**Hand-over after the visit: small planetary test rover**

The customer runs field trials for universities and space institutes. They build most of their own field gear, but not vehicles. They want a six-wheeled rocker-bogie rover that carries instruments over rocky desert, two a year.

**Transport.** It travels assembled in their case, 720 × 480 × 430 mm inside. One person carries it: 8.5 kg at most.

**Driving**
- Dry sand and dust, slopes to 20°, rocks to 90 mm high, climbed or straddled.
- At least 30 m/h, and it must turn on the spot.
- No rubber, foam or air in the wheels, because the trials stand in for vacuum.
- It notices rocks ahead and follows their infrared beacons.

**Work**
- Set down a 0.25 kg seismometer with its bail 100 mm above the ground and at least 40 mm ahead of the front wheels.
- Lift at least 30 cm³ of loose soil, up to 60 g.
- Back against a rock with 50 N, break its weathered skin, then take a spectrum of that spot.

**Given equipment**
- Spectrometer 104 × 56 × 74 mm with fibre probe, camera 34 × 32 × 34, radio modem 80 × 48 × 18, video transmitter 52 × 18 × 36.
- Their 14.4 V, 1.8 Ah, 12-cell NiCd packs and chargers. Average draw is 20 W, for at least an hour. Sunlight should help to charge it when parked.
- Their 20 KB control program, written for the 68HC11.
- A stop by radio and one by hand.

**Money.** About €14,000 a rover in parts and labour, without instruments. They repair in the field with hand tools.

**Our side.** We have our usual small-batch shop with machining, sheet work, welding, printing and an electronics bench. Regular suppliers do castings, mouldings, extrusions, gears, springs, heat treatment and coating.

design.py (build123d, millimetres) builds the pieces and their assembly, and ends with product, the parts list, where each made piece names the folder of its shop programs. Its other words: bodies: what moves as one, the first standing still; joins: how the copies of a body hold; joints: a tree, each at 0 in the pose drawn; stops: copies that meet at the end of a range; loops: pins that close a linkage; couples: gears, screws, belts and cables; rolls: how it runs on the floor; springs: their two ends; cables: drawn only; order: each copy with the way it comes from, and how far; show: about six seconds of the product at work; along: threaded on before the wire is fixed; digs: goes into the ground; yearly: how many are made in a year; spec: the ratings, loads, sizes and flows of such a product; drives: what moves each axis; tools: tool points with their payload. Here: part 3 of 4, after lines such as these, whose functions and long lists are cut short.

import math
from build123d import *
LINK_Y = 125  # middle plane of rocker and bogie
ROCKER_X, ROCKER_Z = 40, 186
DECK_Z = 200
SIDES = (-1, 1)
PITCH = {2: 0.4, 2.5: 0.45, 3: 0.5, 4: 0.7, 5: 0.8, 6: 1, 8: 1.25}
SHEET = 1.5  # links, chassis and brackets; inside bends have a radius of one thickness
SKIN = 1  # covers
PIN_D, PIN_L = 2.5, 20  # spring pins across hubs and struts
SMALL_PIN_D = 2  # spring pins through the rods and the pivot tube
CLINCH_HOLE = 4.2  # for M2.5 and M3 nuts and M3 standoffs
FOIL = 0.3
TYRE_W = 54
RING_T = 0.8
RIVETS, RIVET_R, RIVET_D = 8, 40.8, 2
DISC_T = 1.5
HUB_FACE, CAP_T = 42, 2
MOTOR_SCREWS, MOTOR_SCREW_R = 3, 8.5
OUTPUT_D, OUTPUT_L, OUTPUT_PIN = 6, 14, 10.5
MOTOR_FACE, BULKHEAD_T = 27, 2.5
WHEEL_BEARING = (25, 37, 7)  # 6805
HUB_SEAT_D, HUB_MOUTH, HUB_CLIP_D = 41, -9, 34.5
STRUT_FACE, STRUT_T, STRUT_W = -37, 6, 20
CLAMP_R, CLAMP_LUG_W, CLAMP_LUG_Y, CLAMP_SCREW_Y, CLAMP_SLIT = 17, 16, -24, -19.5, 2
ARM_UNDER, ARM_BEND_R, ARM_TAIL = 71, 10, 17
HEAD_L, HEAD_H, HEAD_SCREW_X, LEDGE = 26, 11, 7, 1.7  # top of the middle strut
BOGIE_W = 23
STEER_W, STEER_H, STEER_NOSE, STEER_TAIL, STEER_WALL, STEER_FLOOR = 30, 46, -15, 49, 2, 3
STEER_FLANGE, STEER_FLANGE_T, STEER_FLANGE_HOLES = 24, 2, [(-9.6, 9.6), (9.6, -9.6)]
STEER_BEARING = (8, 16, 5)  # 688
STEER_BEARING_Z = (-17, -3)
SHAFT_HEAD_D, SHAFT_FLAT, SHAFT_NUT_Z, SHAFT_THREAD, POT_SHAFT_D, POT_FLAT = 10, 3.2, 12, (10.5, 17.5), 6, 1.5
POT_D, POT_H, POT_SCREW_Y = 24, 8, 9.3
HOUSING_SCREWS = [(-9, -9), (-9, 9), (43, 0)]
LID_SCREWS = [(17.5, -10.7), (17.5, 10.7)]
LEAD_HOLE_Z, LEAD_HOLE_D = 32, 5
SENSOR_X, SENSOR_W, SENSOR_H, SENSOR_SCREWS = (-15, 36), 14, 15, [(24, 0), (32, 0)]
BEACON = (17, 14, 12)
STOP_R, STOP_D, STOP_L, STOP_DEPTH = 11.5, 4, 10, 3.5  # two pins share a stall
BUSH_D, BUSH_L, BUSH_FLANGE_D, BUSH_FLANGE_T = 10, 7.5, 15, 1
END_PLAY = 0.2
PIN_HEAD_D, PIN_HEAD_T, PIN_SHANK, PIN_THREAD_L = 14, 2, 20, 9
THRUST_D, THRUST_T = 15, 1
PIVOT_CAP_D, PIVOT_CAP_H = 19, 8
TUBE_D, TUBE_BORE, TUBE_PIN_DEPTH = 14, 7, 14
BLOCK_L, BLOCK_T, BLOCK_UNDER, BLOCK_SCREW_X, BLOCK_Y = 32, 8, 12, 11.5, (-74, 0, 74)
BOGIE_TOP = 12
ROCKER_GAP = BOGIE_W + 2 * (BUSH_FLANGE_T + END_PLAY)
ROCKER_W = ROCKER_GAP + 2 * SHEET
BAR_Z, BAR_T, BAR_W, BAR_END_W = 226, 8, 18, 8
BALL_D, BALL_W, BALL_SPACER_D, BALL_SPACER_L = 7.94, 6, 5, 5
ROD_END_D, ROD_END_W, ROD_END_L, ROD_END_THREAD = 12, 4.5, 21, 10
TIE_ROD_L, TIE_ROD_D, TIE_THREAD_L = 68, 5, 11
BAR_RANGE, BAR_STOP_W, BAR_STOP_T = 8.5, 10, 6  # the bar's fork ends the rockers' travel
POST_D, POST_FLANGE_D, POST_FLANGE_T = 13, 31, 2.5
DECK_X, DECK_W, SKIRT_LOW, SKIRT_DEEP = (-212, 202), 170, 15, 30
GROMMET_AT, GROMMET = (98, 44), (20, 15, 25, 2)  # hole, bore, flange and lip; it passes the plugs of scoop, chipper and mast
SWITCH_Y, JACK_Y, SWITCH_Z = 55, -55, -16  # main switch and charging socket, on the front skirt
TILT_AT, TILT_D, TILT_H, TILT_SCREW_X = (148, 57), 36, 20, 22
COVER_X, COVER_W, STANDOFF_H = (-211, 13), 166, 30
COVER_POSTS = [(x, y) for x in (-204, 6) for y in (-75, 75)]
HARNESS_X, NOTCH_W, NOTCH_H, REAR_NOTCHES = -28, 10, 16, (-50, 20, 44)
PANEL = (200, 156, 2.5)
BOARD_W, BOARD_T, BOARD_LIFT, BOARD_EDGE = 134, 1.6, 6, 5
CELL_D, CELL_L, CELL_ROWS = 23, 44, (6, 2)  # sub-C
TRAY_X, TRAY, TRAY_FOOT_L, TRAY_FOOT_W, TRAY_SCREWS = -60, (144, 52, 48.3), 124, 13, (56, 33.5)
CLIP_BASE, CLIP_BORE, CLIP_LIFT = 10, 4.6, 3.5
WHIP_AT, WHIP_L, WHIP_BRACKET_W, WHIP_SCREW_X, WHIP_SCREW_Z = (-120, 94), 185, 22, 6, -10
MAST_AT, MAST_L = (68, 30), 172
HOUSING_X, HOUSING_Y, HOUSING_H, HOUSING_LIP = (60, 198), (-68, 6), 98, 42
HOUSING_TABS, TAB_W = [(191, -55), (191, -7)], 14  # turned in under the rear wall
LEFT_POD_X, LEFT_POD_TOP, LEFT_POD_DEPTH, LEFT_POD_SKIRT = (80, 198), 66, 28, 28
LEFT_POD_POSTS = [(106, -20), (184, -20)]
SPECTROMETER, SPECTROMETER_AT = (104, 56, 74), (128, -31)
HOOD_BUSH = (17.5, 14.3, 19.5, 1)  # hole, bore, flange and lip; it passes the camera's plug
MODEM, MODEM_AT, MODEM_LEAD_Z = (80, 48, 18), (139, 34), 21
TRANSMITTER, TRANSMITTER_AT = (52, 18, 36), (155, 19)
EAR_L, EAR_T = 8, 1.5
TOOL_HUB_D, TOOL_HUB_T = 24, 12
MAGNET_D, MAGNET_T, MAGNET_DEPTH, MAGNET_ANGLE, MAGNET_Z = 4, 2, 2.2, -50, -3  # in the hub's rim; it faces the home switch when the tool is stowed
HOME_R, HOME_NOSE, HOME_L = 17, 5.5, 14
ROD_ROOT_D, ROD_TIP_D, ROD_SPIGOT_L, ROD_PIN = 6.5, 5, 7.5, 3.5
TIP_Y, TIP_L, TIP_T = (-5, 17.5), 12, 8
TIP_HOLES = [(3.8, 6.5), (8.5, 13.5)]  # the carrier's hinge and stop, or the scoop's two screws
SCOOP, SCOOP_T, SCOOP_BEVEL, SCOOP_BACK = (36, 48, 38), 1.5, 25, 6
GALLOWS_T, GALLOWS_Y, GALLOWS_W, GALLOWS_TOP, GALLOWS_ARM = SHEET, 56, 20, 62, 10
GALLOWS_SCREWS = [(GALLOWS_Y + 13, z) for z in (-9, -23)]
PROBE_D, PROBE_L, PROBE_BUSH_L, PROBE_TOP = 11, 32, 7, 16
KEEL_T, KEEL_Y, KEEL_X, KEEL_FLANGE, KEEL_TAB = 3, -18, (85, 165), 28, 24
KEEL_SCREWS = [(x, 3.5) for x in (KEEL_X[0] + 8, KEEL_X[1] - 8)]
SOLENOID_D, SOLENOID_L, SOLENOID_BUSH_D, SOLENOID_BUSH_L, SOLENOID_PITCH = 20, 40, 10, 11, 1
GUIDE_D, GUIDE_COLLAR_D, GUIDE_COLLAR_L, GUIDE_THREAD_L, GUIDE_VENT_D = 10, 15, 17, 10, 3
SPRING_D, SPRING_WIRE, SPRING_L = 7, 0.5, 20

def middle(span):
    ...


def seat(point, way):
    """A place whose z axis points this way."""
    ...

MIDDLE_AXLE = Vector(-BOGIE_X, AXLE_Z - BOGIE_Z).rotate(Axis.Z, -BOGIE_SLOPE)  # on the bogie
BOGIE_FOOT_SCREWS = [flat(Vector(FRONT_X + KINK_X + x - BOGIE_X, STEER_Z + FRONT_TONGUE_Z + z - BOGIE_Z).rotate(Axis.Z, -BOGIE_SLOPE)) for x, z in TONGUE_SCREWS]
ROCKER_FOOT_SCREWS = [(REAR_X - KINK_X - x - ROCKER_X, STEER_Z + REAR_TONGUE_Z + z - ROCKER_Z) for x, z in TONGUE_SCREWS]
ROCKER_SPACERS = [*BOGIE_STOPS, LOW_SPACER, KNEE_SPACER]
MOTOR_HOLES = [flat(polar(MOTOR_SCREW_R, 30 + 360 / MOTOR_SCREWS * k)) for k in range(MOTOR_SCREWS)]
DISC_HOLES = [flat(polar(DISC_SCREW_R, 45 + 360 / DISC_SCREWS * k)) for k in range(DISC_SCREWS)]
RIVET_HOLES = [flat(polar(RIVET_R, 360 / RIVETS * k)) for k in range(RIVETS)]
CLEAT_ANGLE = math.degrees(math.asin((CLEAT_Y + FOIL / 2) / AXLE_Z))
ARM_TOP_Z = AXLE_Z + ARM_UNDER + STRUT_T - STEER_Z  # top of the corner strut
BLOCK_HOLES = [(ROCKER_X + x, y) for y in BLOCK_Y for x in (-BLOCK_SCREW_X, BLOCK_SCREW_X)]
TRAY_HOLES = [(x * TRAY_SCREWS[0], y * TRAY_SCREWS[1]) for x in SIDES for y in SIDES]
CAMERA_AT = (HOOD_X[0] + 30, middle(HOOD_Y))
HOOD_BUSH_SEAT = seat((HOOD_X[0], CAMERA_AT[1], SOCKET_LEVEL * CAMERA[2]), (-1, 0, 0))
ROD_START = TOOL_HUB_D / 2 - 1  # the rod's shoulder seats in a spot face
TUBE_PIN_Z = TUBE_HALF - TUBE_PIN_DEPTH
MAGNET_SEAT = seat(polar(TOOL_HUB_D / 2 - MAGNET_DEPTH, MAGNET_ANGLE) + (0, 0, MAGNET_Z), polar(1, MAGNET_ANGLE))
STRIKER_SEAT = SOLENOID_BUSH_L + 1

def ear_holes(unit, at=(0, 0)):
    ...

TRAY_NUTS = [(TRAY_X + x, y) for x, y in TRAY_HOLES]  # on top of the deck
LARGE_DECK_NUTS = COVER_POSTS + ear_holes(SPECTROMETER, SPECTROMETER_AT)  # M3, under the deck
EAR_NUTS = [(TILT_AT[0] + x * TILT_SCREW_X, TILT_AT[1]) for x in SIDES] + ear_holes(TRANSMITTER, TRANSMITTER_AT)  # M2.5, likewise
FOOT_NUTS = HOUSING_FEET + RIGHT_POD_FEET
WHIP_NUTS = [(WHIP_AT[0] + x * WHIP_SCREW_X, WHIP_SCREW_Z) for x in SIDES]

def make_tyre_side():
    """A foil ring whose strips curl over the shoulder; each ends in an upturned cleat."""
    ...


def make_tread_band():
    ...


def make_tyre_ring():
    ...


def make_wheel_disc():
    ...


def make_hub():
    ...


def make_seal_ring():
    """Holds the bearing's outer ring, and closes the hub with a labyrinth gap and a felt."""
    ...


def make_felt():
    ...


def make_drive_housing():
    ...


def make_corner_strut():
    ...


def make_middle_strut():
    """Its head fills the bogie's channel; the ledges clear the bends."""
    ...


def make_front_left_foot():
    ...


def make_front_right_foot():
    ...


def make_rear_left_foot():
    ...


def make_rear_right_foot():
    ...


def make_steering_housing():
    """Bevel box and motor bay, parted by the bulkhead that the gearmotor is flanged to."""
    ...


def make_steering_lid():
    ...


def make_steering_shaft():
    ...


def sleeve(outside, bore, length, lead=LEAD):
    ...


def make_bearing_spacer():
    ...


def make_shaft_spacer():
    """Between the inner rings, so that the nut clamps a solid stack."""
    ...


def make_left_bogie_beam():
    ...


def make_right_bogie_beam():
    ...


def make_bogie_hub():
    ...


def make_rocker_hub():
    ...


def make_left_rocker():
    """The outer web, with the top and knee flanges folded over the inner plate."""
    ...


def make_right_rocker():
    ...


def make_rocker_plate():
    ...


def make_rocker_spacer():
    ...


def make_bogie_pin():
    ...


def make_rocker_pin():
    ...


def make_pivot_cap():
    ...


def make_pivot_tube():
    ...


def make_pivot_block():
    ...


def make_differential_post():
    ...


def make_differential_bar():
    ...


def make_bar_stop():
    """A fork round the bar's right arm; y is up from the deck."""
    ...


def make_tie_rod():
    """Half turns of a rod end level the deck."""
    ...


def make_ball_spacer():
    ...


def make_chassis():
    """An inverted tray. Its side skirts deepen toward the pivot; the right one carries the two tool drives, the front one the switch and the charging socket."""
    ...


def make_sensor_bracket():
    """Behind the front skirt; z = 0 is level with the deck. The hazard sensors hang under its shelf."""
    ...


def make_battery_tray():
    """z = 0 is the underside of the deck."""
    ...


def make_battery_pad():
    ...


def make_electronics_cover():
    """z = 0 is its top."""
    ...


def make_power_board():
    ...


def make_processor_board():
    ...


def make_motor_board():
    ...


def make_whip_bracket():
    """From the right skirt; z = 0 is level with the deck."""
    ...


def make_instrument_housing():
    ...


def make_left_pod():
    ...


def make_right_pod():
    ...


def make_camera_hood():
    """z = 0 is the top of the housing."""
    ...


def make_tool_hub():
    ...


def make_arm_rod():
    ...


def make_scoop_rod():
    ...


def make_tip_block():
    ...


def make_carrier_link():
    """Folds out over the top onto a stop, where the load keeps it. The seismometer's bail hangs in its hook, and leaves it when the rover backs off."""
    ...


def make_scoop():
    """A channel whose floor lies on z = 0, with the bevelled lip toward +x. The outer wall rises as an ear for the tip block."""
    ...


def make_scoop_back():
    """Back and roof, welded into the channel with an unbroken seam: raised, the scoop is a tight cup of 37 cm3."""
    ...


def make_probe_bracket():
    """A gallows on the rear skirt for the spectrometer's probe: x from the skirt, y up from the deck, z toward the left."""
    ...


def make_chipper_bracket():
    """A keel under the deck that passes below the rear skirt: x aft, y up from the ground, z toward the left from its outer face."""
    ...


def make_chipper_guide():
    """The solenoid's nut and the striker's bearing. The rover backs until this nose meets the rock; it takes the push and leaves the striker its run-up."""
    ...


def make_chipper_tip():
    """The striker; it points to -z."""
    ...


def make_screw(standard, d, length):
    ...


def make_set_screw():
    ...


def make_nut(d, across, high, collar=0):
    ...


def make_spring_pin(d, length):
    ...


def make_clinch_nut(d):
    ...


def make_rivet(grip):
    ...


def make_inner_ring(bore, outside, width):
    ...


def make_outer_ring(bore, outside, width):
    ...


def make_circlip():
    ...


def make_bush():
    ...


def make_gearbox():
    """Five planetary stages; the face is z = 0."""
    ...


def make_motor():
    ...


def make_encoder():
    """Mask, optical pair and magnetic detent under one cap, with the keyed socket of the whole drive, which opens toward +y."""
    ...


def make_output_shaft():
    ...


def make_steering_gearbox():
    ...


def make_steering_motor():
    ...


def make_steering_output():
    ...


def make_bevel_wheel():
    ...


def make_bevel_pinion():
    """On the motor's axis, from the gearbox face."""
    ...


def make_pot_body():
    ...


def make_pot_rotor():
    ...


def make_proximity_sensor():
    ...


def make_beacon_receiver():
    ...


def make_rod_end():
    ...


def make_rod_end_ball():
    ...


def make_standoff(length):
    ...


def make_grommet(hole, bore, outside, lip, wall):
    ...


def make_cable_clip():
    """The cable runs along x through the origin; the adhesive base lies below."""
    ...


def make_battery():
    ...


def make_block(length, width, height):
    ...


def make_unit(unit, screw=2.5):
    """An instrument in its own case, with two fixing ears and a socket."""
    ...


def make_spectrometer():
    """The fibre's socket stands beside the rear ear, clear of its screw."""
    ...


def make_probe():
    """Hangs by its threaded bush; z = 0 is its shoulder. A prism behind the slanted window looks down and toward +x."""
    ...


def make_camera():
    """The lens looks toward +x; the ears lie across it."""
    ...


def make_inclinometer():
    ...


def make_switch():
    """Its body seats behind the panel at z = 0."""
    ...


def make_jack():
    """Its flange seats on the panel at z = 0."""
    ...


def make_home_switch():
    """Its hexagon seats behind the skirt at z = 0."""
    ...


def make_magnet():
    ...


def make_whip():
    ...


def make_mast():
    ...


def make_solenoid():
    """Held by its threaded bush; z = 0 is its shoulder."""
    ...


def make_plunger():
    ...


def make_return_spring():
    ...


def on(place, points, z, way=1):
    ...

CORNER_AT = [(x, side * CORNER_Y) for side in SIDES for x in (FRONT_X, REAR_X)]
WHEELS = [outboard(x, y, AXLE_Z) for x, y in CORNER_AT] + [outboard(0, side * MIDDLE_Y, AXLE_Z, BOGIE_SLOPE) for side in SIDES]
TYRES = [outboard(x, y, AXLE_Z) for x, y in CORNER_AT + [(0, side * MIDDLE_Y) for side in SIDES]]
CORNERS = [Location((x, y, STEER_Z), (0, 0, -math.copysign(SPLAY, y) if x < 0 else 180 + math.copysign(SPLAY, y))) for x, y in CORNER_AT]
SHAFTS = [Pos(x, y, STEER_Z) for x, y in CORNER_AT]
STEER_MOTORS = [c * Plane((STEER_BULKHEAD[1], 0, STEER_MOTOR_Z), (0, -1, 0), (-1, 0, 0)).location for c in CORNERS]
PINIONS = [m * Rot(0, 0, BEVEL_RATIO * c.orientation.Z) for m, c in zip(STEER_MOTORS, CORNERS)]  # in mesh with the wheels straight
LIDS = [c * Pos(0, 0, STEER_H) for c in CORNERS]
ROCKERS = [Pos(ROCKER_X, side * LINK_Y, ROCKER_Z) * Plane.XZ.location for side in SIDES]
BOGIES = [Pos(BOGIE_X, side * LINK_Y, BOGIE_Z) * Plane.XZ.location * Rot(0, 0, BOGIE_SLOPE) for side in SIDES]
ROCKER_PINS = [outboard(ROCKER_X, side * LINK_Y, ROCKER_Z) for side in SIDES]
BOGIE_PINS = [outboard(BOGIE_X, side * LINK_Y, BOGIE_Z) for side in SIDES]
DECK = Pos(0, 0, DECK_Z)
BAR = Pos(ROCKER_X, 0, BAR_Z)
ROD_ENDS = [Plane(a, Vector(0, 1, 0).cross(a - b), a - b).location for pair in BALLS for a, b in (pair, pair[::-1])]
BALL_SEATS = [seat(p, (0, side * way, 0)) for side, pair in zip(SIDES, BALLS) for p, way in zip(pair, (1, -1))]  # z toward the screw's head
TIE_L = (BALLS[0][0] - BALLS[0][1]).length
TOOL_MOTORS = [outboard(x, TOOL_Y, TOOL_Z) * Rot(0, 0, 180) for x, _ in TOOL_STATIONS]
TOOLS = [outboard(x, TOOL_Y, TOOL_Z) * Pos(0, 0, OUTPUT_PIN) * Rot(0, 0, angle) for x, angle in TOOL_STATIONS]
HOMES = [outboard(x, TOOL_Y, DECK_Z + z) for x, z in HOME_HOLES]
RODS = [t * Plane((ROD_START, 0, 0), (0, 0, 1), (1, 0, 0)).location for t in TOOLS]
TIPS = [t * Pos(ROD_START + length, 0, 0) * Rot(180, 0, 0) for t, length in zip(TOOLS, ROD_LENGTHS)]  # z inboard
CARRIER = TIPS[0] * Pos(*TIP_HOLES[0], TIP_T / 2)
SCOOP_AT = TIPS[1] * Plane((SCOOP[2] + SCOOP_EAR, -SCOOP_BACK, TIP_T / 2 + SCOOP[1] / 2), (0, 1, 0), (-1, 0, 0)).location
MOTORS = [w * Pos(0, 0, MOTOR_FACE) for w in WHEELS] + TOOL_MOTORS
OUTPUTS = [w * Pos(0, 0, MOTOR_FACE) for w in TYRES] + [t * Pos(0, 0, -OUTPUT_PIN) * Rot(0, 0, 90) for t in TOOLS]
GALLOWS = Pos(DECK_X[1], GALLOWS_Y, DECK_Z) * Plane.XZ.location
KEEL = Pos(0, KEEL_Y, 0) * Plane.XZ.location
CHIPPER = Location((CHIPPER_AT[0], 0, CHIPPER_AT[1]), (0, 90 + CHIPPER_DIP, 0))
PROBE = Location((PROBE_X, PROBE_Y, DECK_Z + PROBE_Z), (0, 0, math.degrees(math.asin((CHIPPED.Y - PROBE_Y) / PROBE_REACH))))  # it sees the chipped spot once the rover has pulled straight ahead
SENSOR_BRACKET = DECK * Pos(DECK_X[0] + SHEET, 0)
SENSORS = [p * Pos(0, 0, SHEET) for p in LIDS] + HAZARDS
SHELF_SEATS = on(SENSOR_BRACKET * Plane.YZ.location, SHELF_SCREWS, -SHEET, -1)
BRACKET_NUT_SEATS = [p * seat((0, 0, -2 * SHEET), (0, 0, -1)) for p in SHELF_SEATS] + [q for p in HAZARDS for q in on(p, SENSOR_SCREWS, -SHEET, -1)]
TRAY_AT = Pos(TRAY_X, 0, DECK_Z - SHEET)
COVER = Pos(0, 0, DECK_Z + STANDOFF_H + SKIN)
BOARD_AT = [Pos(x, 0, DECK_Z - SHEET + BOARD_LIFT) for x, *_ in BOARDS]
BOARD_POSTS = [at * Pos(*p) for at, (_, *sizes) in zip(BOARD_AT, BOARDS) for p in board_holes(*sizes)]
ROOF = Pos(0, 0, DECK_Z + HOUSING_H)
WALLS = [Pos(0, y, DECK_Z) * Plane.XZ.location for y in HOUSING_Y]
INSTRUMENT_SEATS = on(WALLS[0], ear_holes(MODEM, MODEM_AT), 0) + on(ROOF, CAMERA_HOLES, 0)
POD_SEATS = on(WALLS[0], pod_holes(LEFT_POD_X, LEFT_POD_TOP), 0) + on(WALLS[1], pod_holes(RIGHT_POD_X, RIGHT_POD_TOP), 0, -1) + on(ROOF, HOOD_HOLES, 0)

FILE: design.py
POD_POSTS = on(DECK * Plane.XZ.location, LEFT_POD_POSTS, DECK_W / 2)
POD_POST_H = LEFT_POD_DEPTH - SKIN - HOUSING_Y[0] - DECK_W / 2
WHIP_BRACKET = Pos(WHIP_AT[0], DECK_W / 2, DECK_Z)
SWITCH = Plane((DECK_X[0] + SHEET, SWITCH_Y, DECK_Z + SWITCH_Z), (0, 0, 1), (-1, 0, 0)).location
JACK = Plane((DECK_X[0], JACK_Y, DECK_Z + SWITCH_Z), (0, 1, 0), (-1, 0, 0)).location
TUBE = Plane((ROCKER_X, 0, ROCKER_Z), (-1, 0, 0), (0, 1, 0)).location
KEYS = [w * seat((CLAMP_R, 0, STRUT_FACE - STRUT_T / 2), (1, 0, 0)) for w in WHEELS]
HOUSING_NUT_SEATS = [p * seat((0, 0, -SKIN), (0, 0, -1)) for p in INSTRUMENT_SEATS + POD_SEATS] + on(DECK, HOUSING_TABS, SKIN)
SMALL_NUT_SEATS = on(DECK, EAR_NUTS + FOOT_NUTS, -SHEET, -1) + on(DECK * Plane.XZ.location, WHIP_NUTS, SHEET - DECK_W / 2)
LARGE_NUT_SEATS = (on(DECK, TRAY_NUTS + KEEL_SCREWS, 0) + on(DECK, LARGE_DECK_NUTS, -SHEET, -1) + on(DECK * Plane.XZ.location, LEFT_POD_POSTS, DECK_W / 2 - SHEET, -1)
                   + on(DECK * Plane.YZ.location, GALLOWS_SCREWS, DECK_X[1] - SHEET, -1))
RIVET_GRIP = round(DISC_T + FOIL, 1)
HANDS = ("left", "right")
STATIONS = ("front left", "rear left", "front right", "rear right", "middle left", "middle right")
LINKS = ("left bogie", "left rocker", "right bogie", "right rocker", "left bogie", "right bogie")  # what carries each station
AXLES = [f"{station} steering" for station in STATIONS[:4]] + list(LINKS[4:])  # what carries each wheel
STRUTS = [f"Corner strut-{i + 1}" for i in range(4)] + [f"Middle strut-{s + 1}" for s in range(2)]
BEAMS = ("Left bogie beam-1", "Right bogie beam-1")
INBOARD = [math.copysign(1, x * y) for x, y in CORNER_AT]  # the side of a steering housing that faces the body

# ---- Cable clips: x, z and the cable's way on a side face; x, y on the deck
SKIRT_CLIP = (HARNESS_X, DECK_Z - 9, (0, 0, -1))
ROCKER_CLIPS = {"pivot": (ROCKER_X, ROCKER_Z - 18, (3, 0, 1)), "belly": (-15, 142, (-1, 0, 0)), "nose": (-72, 141, (-1, 0, -1)), "tail": (140, 150, (1, 0, 0))}
BOGIE_CLIP = (-158, 146, (-1, 0, 1))
HOUSING_CLIPS, STRUT_CLIP_Y = {"housing": (30, 22, (-1, 0, 0)), "loop": (-1, 12, (-1, 0, -1))}, 50
DECK_CLIPS = {"instruments": (22, REAR_NOTCHES[1]), "scoop": (70, REAR_NOTCHES[2])}
BELLY_CLIPS, KEEL_CLIP = {"home rear": (112, 63), "home front": (-24, 63)}, (196, 158, (3, 0, -1))


def clip(point, along, normal):
    return Plane(Vector(point) + Vector(normal) * CLIP_LIFT, along, normal).location


CLIPS = {(name, 0): ("chassis", "Chassis-1", clip((x, y, DECK_Z), (1, 0, 0), (0, 0, 1))) for name, (x, y) in DECK_CLIPS.items()}  # body, piece, place
CLIPS |= {(name, 0): ("chassis", "Chassis-1", clip((x, y, DECK_Z - SHEET), (-1, 0, 0), (0, 0, -1))) for name, (x, y) in BELLY_CLIPS.items()}
CLIPS["chipper", 0] = ("chassis", "Chipper bracket-1", clip((KEEL_CLIP[0], KEEL_Y + KEEL_T, KEEL_CLIP[1]), KEEL_CLIP[2], (0, 1, 0)))
for s, (hand, side) in enumerate(zip(HANDS, SIDES)):
    for name, body, piece, y, normal, (x, z, along) in [("skirt", "chassis", "Chassis-1", DECK_W / 2, 1, SKIRT_CLIP), ("bogie", f"{hand} bogie", BEAMS[s], LINK_Y - BOGIE_W / 2, -1, BOGIE_CLIP),
                                                       *((name, f"{hand} rocker", f"Rocker plate-{s + 1}", LINK_Y - ROCKER_W / 2, -1, spot) for name, spot in ROCKER_CLIPS.items())]:
        CLIPS[name, s] = (body, piece, clip((x, side * y, z), along, (0, side * normal, 0)))
CLIPS |= {(name, i): (LINKS[i], f"Steering housing-{i + 1}", CORNERS[i] * clip((x, INBOARD[i] * STEER_W / 2, z), along, (0, INBOARD[i], 0))) for name, (x, z, along) in HOUSING_CLIPS.items() for i in range(4)}
CLIPS |= {("strut", i): (AXLES[i], STRUTS[i], WHEELS[i] * clip((0, STRUT_CLIP_Y, STRUT_FACE - STRUT_T), (0, -1, 0), (0, 0, -1))) for i in range(6)}

if __name__ == "__main__":
    button = {k: make_screw("ISO7380", *k) for k in ((2.5, 5), (2.5, 6), (2.5, 8), (3, 4), (3, 5), (3, 6), (3, 8), (3, 10), (3, 12))}
    socket = {k: make_screw("ISO4762", *k) for k in ((2, 6), (2.5, 6), (2.5, 16), (2.5, 18), (3, 8), (3, 20))}
    tyre_side, band, tyre_ring, disc, rivet = make_tyre_side(), make_tread_band(), make_tyre_ring(), make_wheel_disc(), make_rivet(RIVET_GRIP)
    hub, seal, felt, drive_housing, circlip = make_hub(), make_seal_ring(), make_felt(), make_drive_housing(), make_circlip()
    wheel_inner, wheel_outer = make_inner_ring(*WHEEL_BEARING), make_outer_ring(*WHEEL_BEARING)
    gearbox, motor, encoder, output, cross_pin = make_gearbox(), make_motor(), make_encoder(), make_output_shaft(), make_spring_pin(PIN_D, PIN_L)
    corner_strut, middle_strut, stop_pin = make_corner_strut(), make_middle_strut(), make_spring_pin(STOP_D, STOP_L)
    steer_inner, steer_outer, bearing_spacer, shaft_spacer = make_inner_ring(*STEER_BEARING), make_outer_ring(*STEER_BEARING), make_bearing_spacer(), make_shaft_spacer()
    steer_housing, lid, steer_shaft, steer_nut = make_steering_housing(), make_steering_lid(), make_steering_shaft(), make_nut(8, 10, 5)
    steer_gearbox, steer_motor, steer_output = make_steering_gearbox(), make_steering_motor(), make_steering_output()
    bevel, pinion, pot, pot_rotor, sensor, beacon = make_bevel_wheel(), make_bevel_pinion(), make_pot_body(), make_pot_rotor(), make_proximity_sensor(), make_beacon_receiver()
    bogie_hub, plate, rocker_hub, spacer = make_bogie_hub(), make_rocker_plate(), make_rocker_hub(), make_rocker_spacer()
    bush, bogie_pin, rocker_pin, cap, thrust = make_bush(), make_bogie_pin(), make_rocker_pin(), make_pivot_cap(), sleeve(THRUST_D, 5.3, THRUST_T, 0)
    block, set_screw, rod_end, ball, ball_spacer, tie_rod, jam_nut = make_pivot_block(), make_set_screw(), make_rod_end(), make_rod_end_ball(), make_ball_spacer(), make_tie_rod(), make_nut(3, 5.5, 1.5)
    tool_hub, tip_block, washer, rod_pin, tip_pin = make_tool_hub(), make_tip_block(), sleeve(7, 3.2, 0.5, 0), make_spring_pin(SMALL_PIN_D, TOOL_HUB_T), make_spring_pin(SMALL_PIN_D, TIP_T)
    board_post, standoff, thin_nut, home_switch, magnet = sleeve(CLINCH_HOLE, 3, BOARD_LIFT, 0), make_standoff(STANDOFF_H), make_nut(5, 8, 2.5), make_home_switch(), make_magnet()
    cable_clip, small_nut, large_nut, pod_post, lead_grommet = make_cable_clip(), make_clinch_nut(2.5), make_clinch_nut(3), make_standoff(POD_POST_H), make_grommet(LEAD_HOLE_D, 3, 6.5, 0.75, STEER_WALL)
    across = seat((0, 0, 0), (1, 0, 0)) * Pos(0, 0, -PIN_L / 2)
    thrusts = [p * Pos(0, 0, ROCKER_W / 2 + BUSH_FLANGE_T + END_PLAY) for p in ROCKER_PINS] + [p * Pos(0, 0, ROCKER_W / 2) for p in BOGIE_PINS] + [BAR * Pos(0, 0, BAR_T / 2 + END_PLAY)]

    assembly = Compound(children=[
        DECK * make_chassis(),  # Chassis-1
        *[p * small_nut for p in SMALL_NUT_SEATS],  # Small chassis nut
        *[p * large_nut for p in LARGE_NUT_SEATS],  # Large chassis nut
        *[Pos(ROCKER_X, y, ROCKER_Z) * Plane.XZ.location * block for y in BLOCK_Y],  # Pivot block
        *[p * button[3, 8] for p in on(DECK, BLOCK_HOLES[:2], 0)],  # Block screw
        DECK * Pos(ROCKER_X, BLOCK_Y[2]) * Plane.XZ.location * make_bar_stop(),  # Bar stop-1
        *[p * button[3, 12] for p in on(DECK, BLOCK_HOLES[4:], BAR_STOP_T)],  # Bar stop screw
        *[seat((ROCKER_X, y, ROCKER_Z - TUBE_D / 2 - 5), (0, 0, -1)) * set_screw for y in BLOCK_Y],  # Set screw
        TUBE * make_pivot_tube(),  # Pivot tube-1
        *[p * rocker_pin for p in ROCKER_PINS],  # Rocker pin
        *[TUBE * seat((-TOOL_HUB_T / 2, 0, side * TUBE_PIN_Z), (1, 0, 0)) * rod_pin for side in SIDES],  # Tube pin
        DECK * Pos(ROCKER_X, 0) * make_differential_post(),  # Differential post-1
        *[p * button[3, 10] for p in on(DECK, BLOCK_HOLES[2:4], POST_FLANGE_T)],  # Post screw
        BAR * make_differential_bar(),  # Differential bar-1
        BAR * seat((0, 0, -BAR_T / 2), (0, 0, -1)) * bush,  # Bar bush-1
        thrusts[4] * Pos(0, 0, THRUST_T) * make_nut(5, 8, 4.7, 1.5),  # Bar nut-1
        *[p * rod_end for p in ROD_ENDS],  # Rod end
        *[p * ball for p in ROD_ENDS],  # Rod end ball
        *[p * Pos(0, 0, -TIE_L / 2) * tie_rod for p in ROD_ENDS[::2]],  # Tie rod
        *[p * seat((0, 0, -ROD_END_L), (0, 0, -1)) * jam_nut for p in ROD_ENDS],  # Jam nut
        *[p * Pos(0, 0, -BALL_W / 2 - BALL_SPACER_L) * ball_spacer for p in BALL_SEATS],  # Ball spacer
        *[p * Pos(0, 0, BALL_W / 2) * socket[3, 20] for p in BALL_SEATS],  # Ball screw

        ROCKERS[0] * make_left_rocker(),  # Left rocker-1
        ROCKERS[1] * make_right_rocker(),  # Right rocker-1
        *[r * Pos(0, 0, side * (ROCKER_W - SHEET) / 2 - SHEET / 2) * plate for r, side in zip(ROCKERS, SIDES)],  # Rocker plate
        *[r * rocker_hub for r in ROCKERS],  # Rocker hub
        *[p * spacer for r in ROCKERS for p in on(r, ROCKER_SPACERS, -ROCKER_GAP / 2)],  # Rocker spacer
        *[p * button[3, 8] for r, side in zip(ROCKERS, SIDES) for p in on(r, ROCKER_SPACERS + ROCKER_FOOT_SCREWS, -side * ROCKER_W / 2, -side)],  # Outer rocker screw
        *[p * button[3, 8] for r, side in zip(ROCKERS, SIDES) for p in on(r, ROCKER_SPACERS[:-1] + ROCKER_FOOT_SCREWS, side * ROCKER_W / 2, side)],  # Inner rocker screw
        *[p * seat((0, 0, way * ROCKER_W / 2), (0, 0, way)) * bush for p in ROCKER_PINS for way in SIDES],  # Rocker bush
        BOGIES[0] * make_left_bogie_beam(),  # Left bogie beam-1
        BOGIES[1] * make_right_bogie_beam(),  # Right bogie beam-1
        *[b * bogie_hub for b in BOGIES],  # Bogie hub
        *[p * seat((0, 0, way * BOGIE_W / 2), (0, 0, way)) * bush for p in BOGIE_PINS for way in SIDES],  # Bogie bush
        *[p * button[3, 8] for b in BOGIES for way in SIDES for p in on(b, BOGIE_FOOT_SCREWS, way * BOGIE_W / 2, way)],  # Bogie screw
        *[p * bogie_pin for p in BOGIE_PINS],  # Bogie pin
        *[p * thrust for p in thrusts],  # Thrust washer
        *[p * Pos(0, 0, THRUST_T) * cap for p in thrusts[:4]],  # Pivot cap
        *[w * middle_strut for w in WHEELS[4:]],  # Middle strut
        *[b * seat((MIDDLE_AXLE.X + x * HEAD_SCREW_X, BOGIE_TOP, 0), (0, 1, 0)) * button[3, 8] for b in BOGIES for x in SIDES],  # Strut screw

        CORNERS[0] * make_front_left_foot(),  # Front left foot-1
        CORNERS[1] * make_rear_left_foot(),  # Rear left foot-1
        CORNERS[2] * make_front_right_foot(),  # Front right foot-1
        CORNERS[3] * make_rear_right_foot(),  # Rear right foot-1
        *[c * Pos(0, 0, z) * steer_inner for c in CORNERS for z in STEER_BEARING_Z],  # Steering bearing inner
        *[c * Pos(0, 0, z) * steer_outer for c in CORNERS for z in STEER_BEARING_Z],  # Steering bearing outer
        *[c * Pos(0, 0, STEER_BEARING_Z[0] + STEER_BEARING[2]) * bearing_spacer for c in CORNERS],  # Bearing spacer
        *[s * Pos(0, 0, STEER_BEARING_Z[0] + STEER_BEARING[2]) * shaft_spacer for s in SHAFTS],  # Shaft spacer
        *[s * steer_shaft for s in SHAFTS],  # Steering shaft
        *[w * corner_strut for w in WHEELS[:4]],  # Corner strut
        *[s * Pos(0, 0, ARM_TOP_Z - STRUT_T / 2) * across * cross_pin for s in SHAFTS],  # Strut pin
        *[w * seat((0, ARM_UNDER, side * STOP_R), (0, 1, 0)) * stop_pin for w in WHEELS[:4] for side in SIDES],  # Stop pin
        *[c * steer_housing for c in CORNERS],  # Steering housing
        *[p * button[3, 10] for c in CORNERS for p in on(c, HOUSING_SCREWS, STEER_FLOOR)],  # Housing screw
        *[c * seat((STEER_NOSE, 0, LEAD_HOLE_Z), (-1, 0, 0)) * lead_grommet for c in CORNERS],  # Lead grommet
        *[s * bevel for s in SHAFTS],  # Bevel wheel
        *[p * pinion for p in PINIONS],  # Bevel pinion
        *[s * Pos(0, 0, SHAFT_NUT_Z) * steer_nut for s in SHAFTS],  # Steering nut
        *[m * steer_gearbox for m in STEER_MOTORS],  # Steering gearbox
        *[m * steer_motor for m in STEER_MOTORS],  # Steering motor

        *[p * steer_output for p in PINIONS],  # Steering output
        *[p * socket[2.5, 6] for m in STEER_MOTORS for p in on(m, [(-y, z) for y, z in STEER_FLANGE_HOLES], -STEER_FLANGE_T, -1)],  # Flange screw
        *[p * lid for p in LIDS],  # Steering lid
        *[q * small_nut for p in LIDS for q in on(p, SENSOR_SCREWS, 0, -1)],  # Lid nut
        *[q * button[2.5, 6] for p in LIDS for q in on(p, LID_SCREWS, SHEET)],  # Lid screw
        *[p * pot for p in LIDS],  # Potentiometer
        *[s * Pos(0, 0, STEER_H) * pot_rotor for s in SHAFTS],  # Potentiometer rotor
        *[q * socket[2, 6] for p in LIDS for q in on(p, [(0, y * POT_SCREW_Y) for y in SIDES], SHEET)],  # Potentiometer screw
        *[p * sensor for p in SENSORS],  # Proximity sensor
        *[q * socket[2.5, 18] for p in SENSORS for q in on(p, SENSOR_SCREWS, SENSOR_H)],  # Sensor screw
        *[p * Pos(SENSOR_X[0] + BEACON[0] / 2 + 1, 0, SHEET + SENSOR_H) * beacon for p in LIDS],  # Beacon receiver

        *[w * drive_housing for w in WHEELS],  # Drive housing
        *[w * seat((CLAMP_LUG_W / 2, CLAMP_SCREW_Y, STRUT_FACE - STRUT_T / 2), (1, 0, 0)) * socket[2.5, 16] for w in WHEELS],  # Clamp screw
        *[p * button[3, 6] for p in KEYS],  # Key screw
        *[m * gearbox for m in MOTORS],  # Gearbox
        *[m * motor for m in MOTORS],  # Motor
        *[m * encoder for m in MOTORS],  # Encoder and detent
        *[p * output for p in OUTPUTS],  # Output shaft
        *[p * socket[2.5, 6] for m in MOTORS[:6] for p in on(m, MOTOR_HOLES, BULKHEAD_T)],  # Motor screw
        *[w * Pos(0, 0, -WHEEL_BEARING[2] / 2) * wheel_inner for w in WHEELS],  # Wheel bearing inner
        *[w * Pos(0, 0, -WHEEL_BEARING[2] / 2) * wheel_outer for w in WHEELS],  # Wheel bearing outer
        *[w * Pos(0, 0, WHEEL_BEARING[2] / 2) * circlip for w in WHEELS],  # Circlip
        *[w * hub for w in TYRES],  # Hub
        *[p * Pos(0, 0, OUTPUT_PIN) * across * cross_pin for p in OUTPUTS],  # Hub pin
        *[w * seal for w in TYRES],  # Seal ring
        *[w * Pos(0, 0, HUB_MOUTH) * felt for w in TYRES],  # Felt
        *[w * Rot(0, turn, 0) * Location((0, 0, TYRE_W / 2), (0, 0, -CLEAT_ANGLE)) * tyre_side for w in TYRES for turn in (180, 0)],  # Tyre side
        *[w * band for w in TYRES],  # Tread band
        *[w * Pos(0, 0, -TYRE_W / 2 - RING_T) * tyre_ring for w in TYRES],  # Tyre ring
        *[w * disc for w in TYRES],  # Wheel disc
        *[p * rivet for w in TYRES for p in on(w, RIVET_HOLES, TYRE_W / 2 + DISC_T)],  # Rivet
        *[p * button[2.5, 8] for w in TYRES for p in on(w, DISC_HOLES, HUB_FACE + CAP_T)],  # Disc screw

        TRAY_AT * make_battery_tray(),  # Battery tray-1
        TRAY_AT * Pos(0, 0, SKIN - TRAY[2]) * make_battery(),  # Battery-1
        TRAY_AT * Pos(0, 0, SKIN - TRAY[2] + CELL_L + 0.5) * make_battery_pad(),  # Battery pad-1
        *[p * button[3, 4] for p in on(TRAY_AT, TRAY_HOLES, -SKIN, -1)],  # Tray screw
        *[p * Pos(0, 0, -BOARD_LIFT) * board_post for p in BOARD_POSTS],  # Board standoff
        BOARD_AT[0] * make_power_board(),  # Power board-1
        BOARD_AT[1] * make_processor_board(),  # Processor board-1
        BOARD_AT[2] * make_motor_board(),  # Motor board-1
        *[p * Pos(0, 0, BOARD_T) * button[3, 6] for p in BOARD_POSTS],  # Board screw
        *[p * standoff for p in on(DECK, COVER_POSTS, 0)],  # Cover standoff
        COVER * make_electronics_cover(),  # Electronics cover-1
        *[p * button[3, 6] for p in on(COVER, COVER_POSTS, 0)],  # Cover screw
        COVER * Pos(middle(COVER_X), 0) * make_block(*PANEL),  # Solar panel-1
        DECK * Pos(*GROMMET_AT) * make_grommet(*GROMMET, SHEET),  # Grommet-1
        SWITCH * make_switch(),  # Main switch-1
        SWITCH * Pos(0, 0, SHEET) * make_nut(6, 8, 2),  # Switch nut-1
        JACK * make_jack(),  # Charging socket-1
        JACK * seat((0, 0, -SHEET), (0, 0, -1)) * make_nut(8, 13, 4),  # Socket nut-1
        SENSOR_BRACKET * make_sensor_bracket(),  # Sensor bracket-1
        *[p * small_nut for p in BRACKET_NUT_SEATS],  # Bracket nut
        *[p * button[2.5, 5] for p in SHELF_SEATS],  # Shelf screw
        DECK * Pos(*TILT_AT) * make_inclinometer(),  # Inclinometer-1
        *[p * button[2.5, 5] for p in on(DECK, EAR_NUTS, EAR_T) + on(DECK, FOOT_NUTS, SKIN)],  # Deck screw
        WHIP_BRACKET * make_whip_bracket(),  # Whip bracket-1
        *[WHIP_BRACKET * seat((x * WHIP_SCREW_X, SHEET, WHIP_SCREW_Z), (0, 1, 0)) * button[2.5, 5] for x in SIDES],  # Bracket screw
        DECK * Pos(*WHIP_AT) * make_whip(),  # Whip antenna-1
        DECK * Pos(*MAST_AT) * make_mast(),  # Video mast-1
        *[p * thin_nut for p in on(DECK, [WHIP_AT, MAST_AT], -SHEET, -1)],  # Antenna nut

        DECK * Pos(*SPECTROMETER_AT) * make_spectrometer(),  # Spectrometer-1
        *[p * button[3, 5] for p in on(DECK, ear_holes(SPECTROMETER, SPECTROMETER_AT), EAR_T)],  # Spectrometer screw
        DECK * Pos(*TRANSMITTER_AT) * make_unit(TRANSMITTER),  # Video transmitter-1
        DECK * make_instrument_housing(),  # Instrument housing-1
        WALLS[0] * Pos(*MODEM_AT) * make_unit(MODEM),  # Radio modem-1
        ROOF * Pos(*CAMERA_AT) * make_camera(),  # Camera-1
        WALLS[0] * make_left_pod(),  # Left pod-1
        WALLS[1] * make_right_pod(),  # Right pod-1
        ROOF * make_camera_hood(),  # Camera hood-1
        ROOF * HOOD_BUSH_SEAT * make_grommet(*HOOD_BUSH, SKIN),  # Hood bush-1
        *[p * Pos(0, 0, EAR_T) * button[2.5, 5] for p in INSTRUMENT_SEATS],  # Instrument screw
        *[p * Pos(0, 0, SKIN) * button[2.5, 5] for p in POD_SEATS],  # Pod screw
        *[p * small_nut for p in HOUSING_NUT_SEATS],  # Housing nut
        *[p * button[2.5, 5] for p in on(DECK, HOUSING_TABS, -SHEET, -1)],  # Tab screw
        *[p * pod_post for p in POD_POSTS],  # Pod standoff
        *[p * Pos(0, 0, POD_POST_H + SKIN) * button[3, 5] for p in POD_POSTS],  # Skirt screw

        *[p * button[2.5, 5] for m in TOOL_MOTORS for p in on(m, MOTOR_HOLES, SHEET)],  # Tool motor screw
        *[t * tool_hub for t in TOOLS],  # Tool hub
        *[t * MAGNET_SEAT * magnet for t in TOOLS],  # Home magnet
        *[p * home_switch for p in HOMES],  # Home switch
        *[p * Pos(0, 0, SHEET) * thin_nut for p in HOMES],  # Home nut
        RODS[0] * make_arm_rod(),  # Arm rod-1
        RODS[1] * make_scoop_rod(),  # Scoop rod-1
        *[t * Pos(ROD_START - ROD_PIN, 0, -TOOL_HUB_T / 2) * rod_pin for t in TOOLS],  # Rod pin
        *[t * Pos(ROD_PIN, 0, -TIP_T / 2) * tip_pin for t in TIPS],  # Tip pin
        *[t * tip_block for t in TIPS],  # Tip block
        CARRIER * washer,  # Carrier washer-1
        CARRIER * Pos(0, 0, 0.5) * make_carrier_link(),  # Carrier link-1
        CARRIER * Pos(0, 0, 0.5 + SHEET) * washer,  # Wave washer-1
        CARRIER * Pos(0, 0, 1 + SHEET) * button[3, 12],  # Carrier screw-1
        CARRIER * seat((0, 0, -TIP_T), (0, 0, -1)) * jam_nut,  # Carrier nut-1
        TIPS[0] * Pos(*TIP_HOLES[1], TIP_T / 2) * socket[3, 8],  # Carrier stop-1
        SCOOP_AT * make_scoop(),  # Scoop-1
        SCOOP_AT * make_scoop_back(),  # Scoop back-1
        *[p * button[3, 8] for p in on(TIPS[1], TIP_HOLES, TIP_T / 2 + SCOOP_T)],  # Scoop screw
        GALLOWS * make_probe_bracket(),  # Probe bracket-1
        *[seat((DECK_X[1] + GALLOWS_T, y, DECK_Z + z), (1, 0, 0)) * button[3, 6] for y, z in GALLOWS_SCREWS],  # Gallows screw
        PROBE * make_probe(),  # Probe-1
        PROBE * Pos(0, 0, GALLOWS_T) * make_nut(8, 10, 2.5),  # Probe nut-1
        KEEL * make_chipper_bracket(),  # Chipper bracket-1
        *[p * button[3, 6] for p in on(DECK, KEEL_SCREWS, -SHEET - KEEL_T, -1)],  # Keel screw
        CHIPPER * make_solenoid(),  # Solenoid-1
        CHIPPER * make_plunger(),  # Plunger-1
        CHIPPER * Pos(0, 0, -SOLENOID_L - SPRING_L) * make_return_spring(),  # Return spring-1
        CHIPPER * Location((0, 0, STRIKER_SEAT), (180, 0, 0)) * make_chipper_tip(),  # Chipper tip-1
        CHIPPER * make_chipper_guide(),  # Chipper guide-1
        *[place * cable_clip for _, _, place in CLIPS.values()],  # Cable clip
    ])


# ---- Product
def each(name, group, count=1):
    """The copies of a piece that belong to one group, such as a wheel or a side (from 0)."""
    return [f"{name}-{group * count + k + 1}" for k in range(count)]


def one(name, group=0):
    return each(name, group)[0]


def at(place, x=0, y=0, z=0):
    return [round(v, 3) for v in (place * Pos(x, y, z)).position]


def way(place, x=0, y=0, z=0):
    return [round(v, 5) for v in (place * Pos(x, y, z)).position - place.position]


def put(copies, direction=None, travel=0):
    copies = [copies] if isinstance(copies, str) else copies
    return {"put": copies, "from": list(direction), "travel": travel} if direction else {"put": copies}


def made(folder, material="aluminium 6061-T6", finish="aluminium", **more):
    return {"folder": folder, "material": material, "finish": finish, **more}


def folded(folder, finish="aluminium", **more):
    return made(folder, "aluminium 5052-H32", finish, **more)


def bought(name, material, finish, grams, **more):
    return {"bought": name, "material": material, "finish": finish, "grams": grams, **more}


def standard(name, finish="stainless steel"):
    return {"bought": name, "finish": finish}


def thread(d, start, end, male=False, pitch=None):
    return {"male": male, "d": d, "pitch": pitch or PITCH[d], "from": list(start), "to": list(end)}


UP, DOWN, LEFT, RIGHT, AHEAD, ASTERN = (0, 0, 1), (0, 0, -1), (0, -1, 0), (0, 1, 0), (-1, 0, 0), (1, 0, 0)
FEET = [f"{name.capitalize()} foot-1" for name in STATIONS[:4]]
TOOL_RODS = ("Arm rod-1", "Scoop rod-1")
SHELLS = ("Left rocker-1", "Right rocker-1")
GEARMOTOR = "planetary gear motor 22 mm, 12 V, 1500:1, 2 rpm, 1.9 N m rated, 5.9 N m stalled at 0.35 A, with optical encoder and magnetic detent brake"
STEERING_GEARMOTOR = "flanged planetary gear motor 22 mm, short, 12 V, 2000:1, 1.6 rpm, 2.2 N m rated, 6.9 N m stalled at 0.35 A, with magnetic detent brake"
BEVELS = "bevel gear pair 2:1, module 1, 12 and 24 teeth, case-hardened"
POTENTIOMETER = "conductive-plastic hollow-shaft potentiometer 24 mm, 5k"
SOLENOID = "tubular push solenoid 20 x 40, 14.4 V, 47 W at 15% duty, stroke 10, 12 N at the start and 25 N at the end, with return spring"
ROD_END = "female rod end M3, right-hand, bore 3, 2.4 kN"
BUSH = bought("flanged composite bush 8 x 10 x 7.5, flange 15", "mild steel strip with sintered bronze and PTFE lining", "tin-plated steel", 2.33)
CROSS_PIN = bought(f"slotted spring pin ISO 8752 {PIN_D} x {PIN_L}, martensitic stainless, 4.38 kN", "stainless spring steel", "stainless steel", 0.47)
ROD_PIN_12 = bought(f"slotted spring pin ISO 8752 {SMALL_PIN_D} x {TOOL_HUB_T}, 2.82 kN", "spring steel", "zinc steel", 0.19)
BLACK = "black anodised"
GOLD = "#d98c1c paint"
FOIL_STEEL = dict(material="stainless spring steel 301", finish="stainless steel")
STAINLESS = dict(material="stainless steel 303", finish="stainless steel")
BOGIE_END, ROCKER_END = ROCKER_W / 2, ROCKER_W / 2 + BUSH_FLANGE_T + END_PLAY
POST_END = BAR_Z + BAR_T / 2 + END_PLAY - DECK_Z

pieces = {
    "Chassis": folded("chassis"),
    "Pivot block": made("pivot_block"),
    "Pivot tube": made("pivot_tube"),
    "Rocker pin": made("rocker_pin", "alloy steel 42CrMo4", "nickel-plated steel", threads=[thread(5, (0, 0, ROCKER_END), (0, 0, ROCKER_END + PIN_THREAD_L), True)]),
    "Bogie pin": made("bogie_pin", **STAINLESS, threads=[thread(5, (0, 0, BOGIE_END), (0, 0, BOGIE_END + PIN_THREAD_L), True)]),
    "Pivot cap": made("pivot_cap", finish=BLACK, threads=[thread(5, (0, 0, 0), (0, 0, PIVOT_CAP_H))]),
    "Differential post": made("differential_post", **STAINLESS),
    "Differential bar": made("differential_bar"),
    "Bar stop": made("bar_stop"),
    "Tie rod": made("tie_rod", **STAINLESS, threads=[thread(3, (0, 0, end * TIE_ROD_L / 2), (0, 0, end * (TIE_ROD_L / 2 - TIE_THREAD_L)), True) for end in SIDES]),
    "Ball spacer": made("ball_spacer", **STAINLESS),
    "Left rocker": folded("left_rocker"),
    "Right rocker": folded("right_rocker"),
    "Rocker plate": folded("rocker_plate"),
    "Rocker hub": made("rocker_hub"),
    "Rocker spacer": made("rocker_spacer"),
    "Left bogie beam": folded("left_bogie_beam"),
    "Right bogie beam": folded("right_bogie_beam"),
    "Bogie hub": made("bogie_hub"),
    "Middle strut": made("middle_strut"),
    "Corner strut": folded("corner_strut"),
    "Front left foot": made("front_left_foot"),
    "Rear left foot": made("rear_left_foot"),
    "Front right foot": made("front_right_foot"),
    "Rear right foot": made("rear_right_foot"),
    "Bearing spacer": made("bearing_spacer"),
    "Shaft spacer": made("shaft_spacer", **STAINLESS),
    "Steering shaft": made("steering_shaft", "alloy steel 42CrMo4", "nickel-plated steel", threads=[thread(8, (0, 0, SHAFT_THREAD[0]), (0, 0, SHAFT_THREAD[1]), True, 0.75)]),
    "Steering housing": made("steering_housing", finish=BLACK),
    "Steering lid": folded("steering_lid"),
    "Drive housing": made("drive_housing", finish="dark grey anodised aluminium"),
    "Hub": made("hub"),
    "Seal ring": made("seal_ring"),
    "Felt": made("felt", "felt", "grey felt"),
    "Tyre side": made("tyre_side", **FOIL_STEEL),
    "Tread band": made("tread_band", **FOIL_STEEL),
    "Tyre ring": made("tyre_ring", "stainless steel 304", "stainless steel"),
    "Wheel disc": made("wheel_disc"),
    "Battery tray": folded("battery_tray", BLACK),
    "Battery pad": made("battery_pad", "foam", "black foam"),
    "Electronics cover": folded("electronics_cover"),
    "Power board": made("power_board", "FR4", "green"),
    "Processor board": made("processor_board", "FR4", "green"),
    "Motor board": made("motor_board", "FR4", "green"),
    "Whip bracket": folded("whip_bracket"),
    "Instrument housing": folded("instrument_housing", GOLD),
    "Left pod": folded("left_pod", GOLD),
    "Right pod": folded("right_pod", GOLD),
    "Camera hood": folded("camera_hood", GOLD),
    "Tool hub": made("tool_hub"),
    "Arm rod": made("arm_rod", "aluminium 7075-T6", "#c9a437 anodised aluminium"),
    "Scoop rod": made("scoop_rod", "aluminium 7075-T6", "#c9a437 anodised aluminium"),
    "Tip block": made("tip_block"),
    "Carrier link": folded("carrier_link"),
    "Scoop": made("scoop", "stainless steel 304", "stainless steel"),
    "Chipper bracket": folded("chipper_bracket"),
    "Chipper tip": made("chipper_tip", "tool steel O1", "blackened steel"),
    "Chipper guide": made("chipper_guide", **STAINLESS, threads=[thread(SOLENOID_BUSH_D, (0, 0, KEEL_T), (0, 0, KEEL_T + GUIDE_THREAD_L), False, SOLENOID_PITCH)]),
    "Scoop back": made("scoop_back", "stainless steel 304", "stainless steel"),
    "Probe bracket": folded("probe_bracket"),
    "Sensor bracket": folded("sensor_bracket"),

    "Gearbox": bought(GEARMOTOR, "sintered steel", "steel", 58, threads=[thread(2.5, (x, y, 0), (x, y, -4.5)) for x, y in MOTOR_HOLES]),
    "Motor": bought(GEARMOTOR, "steel and copper", "black steel", 42),
    "Encoder and detent": bought(GEARMOTOR, "PBT", "black plastic", 7),
    "Output shaft": bought(GEARMOTOR, "stainless steel", "steel", 4),
    "Steering gearbox": bought(STEERING_GEARMOTOR, "sintered steel", "black steel", 46),
    "Steering motor": bought(STEERING_GEARMOTOR, "steel and copper", "black steel", 21),
    "Steering output": bought(STEERING_GEARMOTOR, "stainless steel", "steel", 1.5),
    "Bevel wheel": bought(BEVELS, "case-hardening steel 16MnCr5", "steel", 13),
    "Bevel pinion": bought(BEVELS, "case-hardening steel 16MnCr5", "steel", 3),
    "Potentiometer": bought(POTENTIOMETER, "PBT", "blue plastic", 5, threads=[thread(2, (0, y * POT_SCREW_Y, 0), (0, y * POT_SCREW_Y, -5)) for y in SIDES]),
    "Potentiometer rotor": bought(POTENTIOMETER, "acetal", "white plastic", 1),
    "Proximity sensor": bought("infrared proximity sensor 5 V, 20 mA, range 300", "ABS", "black plastic", 14),
    "Beacon receiver": bought("infrared beacon receiver 5 V, 3 mA, open collector", "ABS", "light grey plastic", 4),
    "Wheel bearing inner": standard("BEARING 6805"),
    "Wheel bearing outer": standard("BEARING 6805"),
    "Steering bearing inner": standard("BEARING 688"),
    "Steering bearing outer": standard("BEARING 688"),
    "Circlip": bought("shaft circlip DIN 471 25 x 1.2, groove 23.9 x 1.3", "spring steel", "blackened spring steel", 1.8),
    "Hub pin": CROSS_PIN,
    "Strut pin": CROSS_PIN,
    "Stop pin": bought(f"slotted spring pin ISO 8752 {STOP_D} x {STOP_L}, martensitic stainless, 11.24 kN", "stainless spring steel", "stainless steel", 0.6),
    "Tube pin": ROD_PIN_12,
    "Rod pin": ROD_PIN_12,
    "Tip pin": bought(f"slotted spring pin ISO 8752 {SMALL_PIN_D} x {TIP_T}, 2.82 kN", "spring steel", "zinc steel", 0.13),
    "Rocker bush": BUSH,
    "Bogie bush": BUSH,
    "Bar bush": BUSH,
    "Thrust washer": bought("large washer ISO7093 M5, 15 x 1", "stainless steel", "stainless steel", 1.2),
    "Rod end": bought(ROD_END, "zinc steel", "zinc steel", 4.5, threads=[thread(3, (0, 0, -ROD_END_L), (0, 0, ROD_END_THREAD - ROD_END_L))]),
    "Rod end ball": bought(ROD_END, "bearing steel", "chrome", 1.5),
    "Battery": bought("NiCd battery pack, 12 sub-C cells, 14.4 V, 1.8 Ah, with 7 A resettable fuse, lead and plug", "nickel steel cells in shrink wrap", "black plastic", 600),
    "Solar panel": bought("solar panel 18 V 4 W, 200 x 156 x 2.5, epoxy", "silicon under epoxy", "#8fb8cc plastic", 105),
    "Grommet": bought("rubber grommet for a 20 mm hole, 20 x 15, 1.5 mm panel", "rubber", "black rubber", 1.9),
    "Hood bush": bought("nylon snap bush for a 17.5 mm hole, bore 14.3, 1 mm panel", "PA66", "white plastic", 0.4),
    "Lead grommet": bought("thin-flanged rubber grommet, bore 3, groove 5 x 2, flange 6.5", "rubber", "black rubber", 0.1),
    "Cable clip": bought("self-adhesive nylon cable clip 10 x 10, for a 4.6 bundle", "PA66", "white plastic", 0.2),
    "Main switch": bought("miniature toggle switch 28 V 5 A, M6 x 0.75 bush", "brass and plastic", "chrome", 5, threads=[thread(6, (0, 0, 0), (0, 0, 8), True, 0.75)]),
    "Switch nut": bought("panel nut M6 x 0.75", "brass", "chrome", 0.5, threads=[thread(6, (0, 0, 0), (0, 0, 2), False, 0.75)]),
    "Charging socket": standard("JACK 5.5x2.1", "black plastic"),
    "Home switch": bought("Hall-effect switch 5 V, 5 mA, 5 mT, open collector, M5 barrel, with lead and plug", "nickel-plated brass", "chrome", 3, threads=[thread(5, (0, 0, 0), (0, 0, HOME_NOSE), True)]),
    "Home magnet": standard(f"MAGNET {MAGNET_D}x{MAGNET_T}", "nickel-plated steel"),
    "Inclinometer": bought("two-axis inclinometer 5 V, 10 mA, 45 degrees", "ABS", "white plastic", 25),
    "Whip antenna": bought("UHF whip antenna 185 long, M5 stud", "stainless spring wire", "black steel", 8, threads=[thread(5, (0, 0, 0), (0, 0, -7), True)]),
    "Video mast": bought("video dipole antenna on a 172 mast, M5 stud", "brass and glass fibre", "black plastic", 14, threads=[thread(5, (0, 0, 0), (0, 0, -7), True)]),
    "Spectrometer": bought("visible and near-infrared point spectrometer 10 to 18 V, 2 W, with SMA fibre socket", "aluminium and glass", BLACK, 290),
    "Probe": bought("collimating fibre probe 11 x 36 with 60 degree prism, M8 x 0.75 bush, SMA socket", "aluminium and glass", BLACK, 9, threads=[thread(8, (0, 0, 0), (0, 0, PROBE_BUSH_L), True, 0.75)]),
    "Camera": bought("colour CCD camera 10 to 18 V, 1.8 W, with lens", "aluminium and glass", "black plastic", 65),
    "Radio modem": bought("UHF radio modem 9600 baud, 10 to 18 V, 1.5 W", "aluminium", "aluminium", 85),
    "Video transmitter": bought("video transmitter 10 to 18 V, 2 W", "aluminium", "aluminium", 45),
    "Solenoid": bought(SOLENOID, "steel and copper", "black steel", 66, threads=[thread(SOLENOID_BUSH_D, (0, 0, 0), (0, 0, SOLENOID_BUSH_L), True, SOLENOID_PITCH)]),
    "Plunger": bought(SOLENOID, "nickel-plated steel", "steel", 22, threads=[thread(3, (0, 0, STRIKER_SEAT), (0, 0, STRIKER_SEAT + 5), True)]),
    "Return spring": bought(SOLENOID, "spring steel", "steel", 0.3, flexible=True),
    "Probe nut": bought("panel nut M8 x 0.75", "brass", "chrome", 0.7, threads=[thread(8, (0, 0, 0), (0, 0, 2.5), False, 0.75)]),
    "Steering nut": bought("shaft nut M8 x 0.75, 10 across flats, 5 high", "steel", "zinc steel", 1.4, threads=[thread(8, (0, 0, 0), (0, 0, 5), False, 0.75)]),
    **{name: bought(f"male-female hexagon standoff M3 x {length} + 6, 5.5 across flats, aluminium", "aluminium", "aluminium", 0.07 * length,
                    threads=[thread(3, (0, 0, 0), (0, 0, -6), True), thread(3, (0, 0, length), (0, 0, length - 7))]) for name, length in (("Cover standoff", STANDOFF_H), ("Pod standoff", round(POD_POST_H)))},
    **{name: standard(kind) for kind, names in {
        "ISO7380 M2.5x5": ("Deck screw", "Bracket screw", "Tool motor screw", "Instrument screw", "Pod screw", "Tab screw", "Shelf screw"), "ISO7380 M2.5x6": ("Lid screw",), "ISO7380 M2.5x8": ("Disc screw",),
        "ISO7380 M3x4": ("Tray screw",), "ISO7380 M3x5": ("Spectrometer screw", "Skirt screw"), "ISO7380 M3x6": ("Board screw", "Cover screw", "Gallows screw", "Key screw", "Keel screw"),
        "ISO7380 M3x8": ("Block screw", "Outer rocker screw", "Inner rocker screw", "Bogie screw", "Strut screw", "Scoop screw"),
        "ISO7380 M3x10": ("Post screw", "Housing screw"), "ISO7380 M3x12": ("Bar stop screw", "Carrier screw"),
        "ISO4762 M2x6": ("Potentiometer screw",), "ISO4762 M2.5x6": ("Flange screw", "Motor screw"), "ISO4762 M3x8": ("Carrier stop",),
        "ISO4762 M2.5x16": ("Clamp screw",), "ISO4762 M2.5x18": ("Sensor screw",), "ISO4762 M3x20": ("Ball screw",), "ISO4026 M4x5": ("Set screw",),
        "ISO7040 M5": ("Bar nut",), "ISO4035 M3": ("Jam nut", "Carrier nut"), "ISO4035 M5": ("Antenna nut", "Home nut"), "ISO4035 M8x1": ("Socket nut",),
        "CLINCH M2.5": ("Small chassis nut", "Housing nut", "Lid nut", "Bracket nut"), "CLINCH M3": ("Large chassis nut",),
        f"STANDOFF M3x{BOARD_LIFT}": ("Board standoff",), "DIN137 M3": ("Wave washer",)}.items() for name in names},
    "Carrier washer": standard("NYLON M3", "white plastic"),
    "Rivet": standard(f"RIVET {RIVET_D}x{RIVET_GRIP}", "aluminium"),
}


def names(group, *kinds):
    return [copy for kind in kinds for copy in (each(kind, group) if isinstance(kind, str) else each(kind[0], group, kind[1]))]


def gearmotor(i):
    return names(i, "Gearbox", "Motor", "Encoder and detent", "Output shaft")


def drive_case(i):
    return [STRUTS[i], *names(i, "Drive housing", "Clamp screw", "Key screw", "Gearbox", "Motor", "Encoder and detent", ("Motor screw", MOTOR_SCREWS), "Wheel bearing inner", "Circlip")]


def steering_case(i):
    return [FEET[i], *names(i, ("Steering bearing outer", 2), "Bearing spacer", "Steering housing", "Lead grommet", ("Housing screw", 3), "Steering gearbox", "Steering motor", ("Flange screw", 2), "Steering lid",
                            ("Lid nut", 2), ("Lid screw", 2), "Potentiometer", ("Potentiometer screw", 2), "Proximity sensor", ("Sensor screw", 2), "Beacon receiver")]


def ball_joint(k):
    return names(k, "Rod end ball", "Ball spacer", "Ball screw")


def tool(k):
    return [*names(6 + k, "Output shaft", "Hub pin"), TOOL_RODS[k], *names(k, "Tool hub", "Home magnet", "Rod pin", "Tip block", "Tip pin")]


HOUSING_NUTS = dict(zip(each("Housing nut", 0, len(HOUSING_NUT_SEATS)), HOUSING_NUT_SEATS))
BRACKET_NUTS = dict(zip(each("Bracket nut", 0, len(BRACKET_NUT_SEATS)), BRACKET_NUT_SEATS))
CHASSIS_NUTS = {copy: place for name, seats in (("Small chassis nut", SMALL_NUT_SEATS), ("Large chassis nut", LARGE_NUT_SEATS)) for copy, place in zip(each(name, 0, len(seats)), seats)}
TERRAIN = {"holds_by": "load", "lifted": True}
bodies = {"chassis": ["Chassis-1"], "differential": ["Differential bar-1", "Bar bush-1", *ball_joint(0), *ball_joint(2)]}
joints = [{"name": "differential", "type": "hinge", "on": "chassis", "moves": "differential", "at": at(BAR), "axis": list(UP), "range": [-BAR_RANGE, BAR_RANGE], **TERRAIN}]
stops = [{"joint": "differential", "at": end * BAR_RANGE, "between": ["Differential bar-1", "Bar stop-1"]} for end in SIDES]
loops, couples, drives = [], [], []
# Screws, caps and nuts are set with medium threadlocker, pinned spigots with retaining compound. Bearing seats are k5 and N7; the panel lies on silicone.
joins = [["Differential bar-1", "Bar bush-1", "press"], ["Solar panel-1", "Electronics cover-1", "glue"], ["Battery pad-1", "Battery-1", "glue"],
         *([copy, "Instrument housing-1", "press"] for copy in HOUSING_NUTS), *([copy, "Chassis-1", "press"] for copy in CHASSIS_NUTS),
         *([one("Board standoff", k), "Chassis-1", "press"] for k in range(len(BOARD_POSTS))), ["Grommet-1", "Chassis-1", "snap"], ["Hood bush-1", "Camera hood-1", "snap"],
         *([copy, "Sensor bracket-1", "press"] for copy in BRACKET_NUTS), ["Scoop back-1", "Scoop-1", "weld"]]
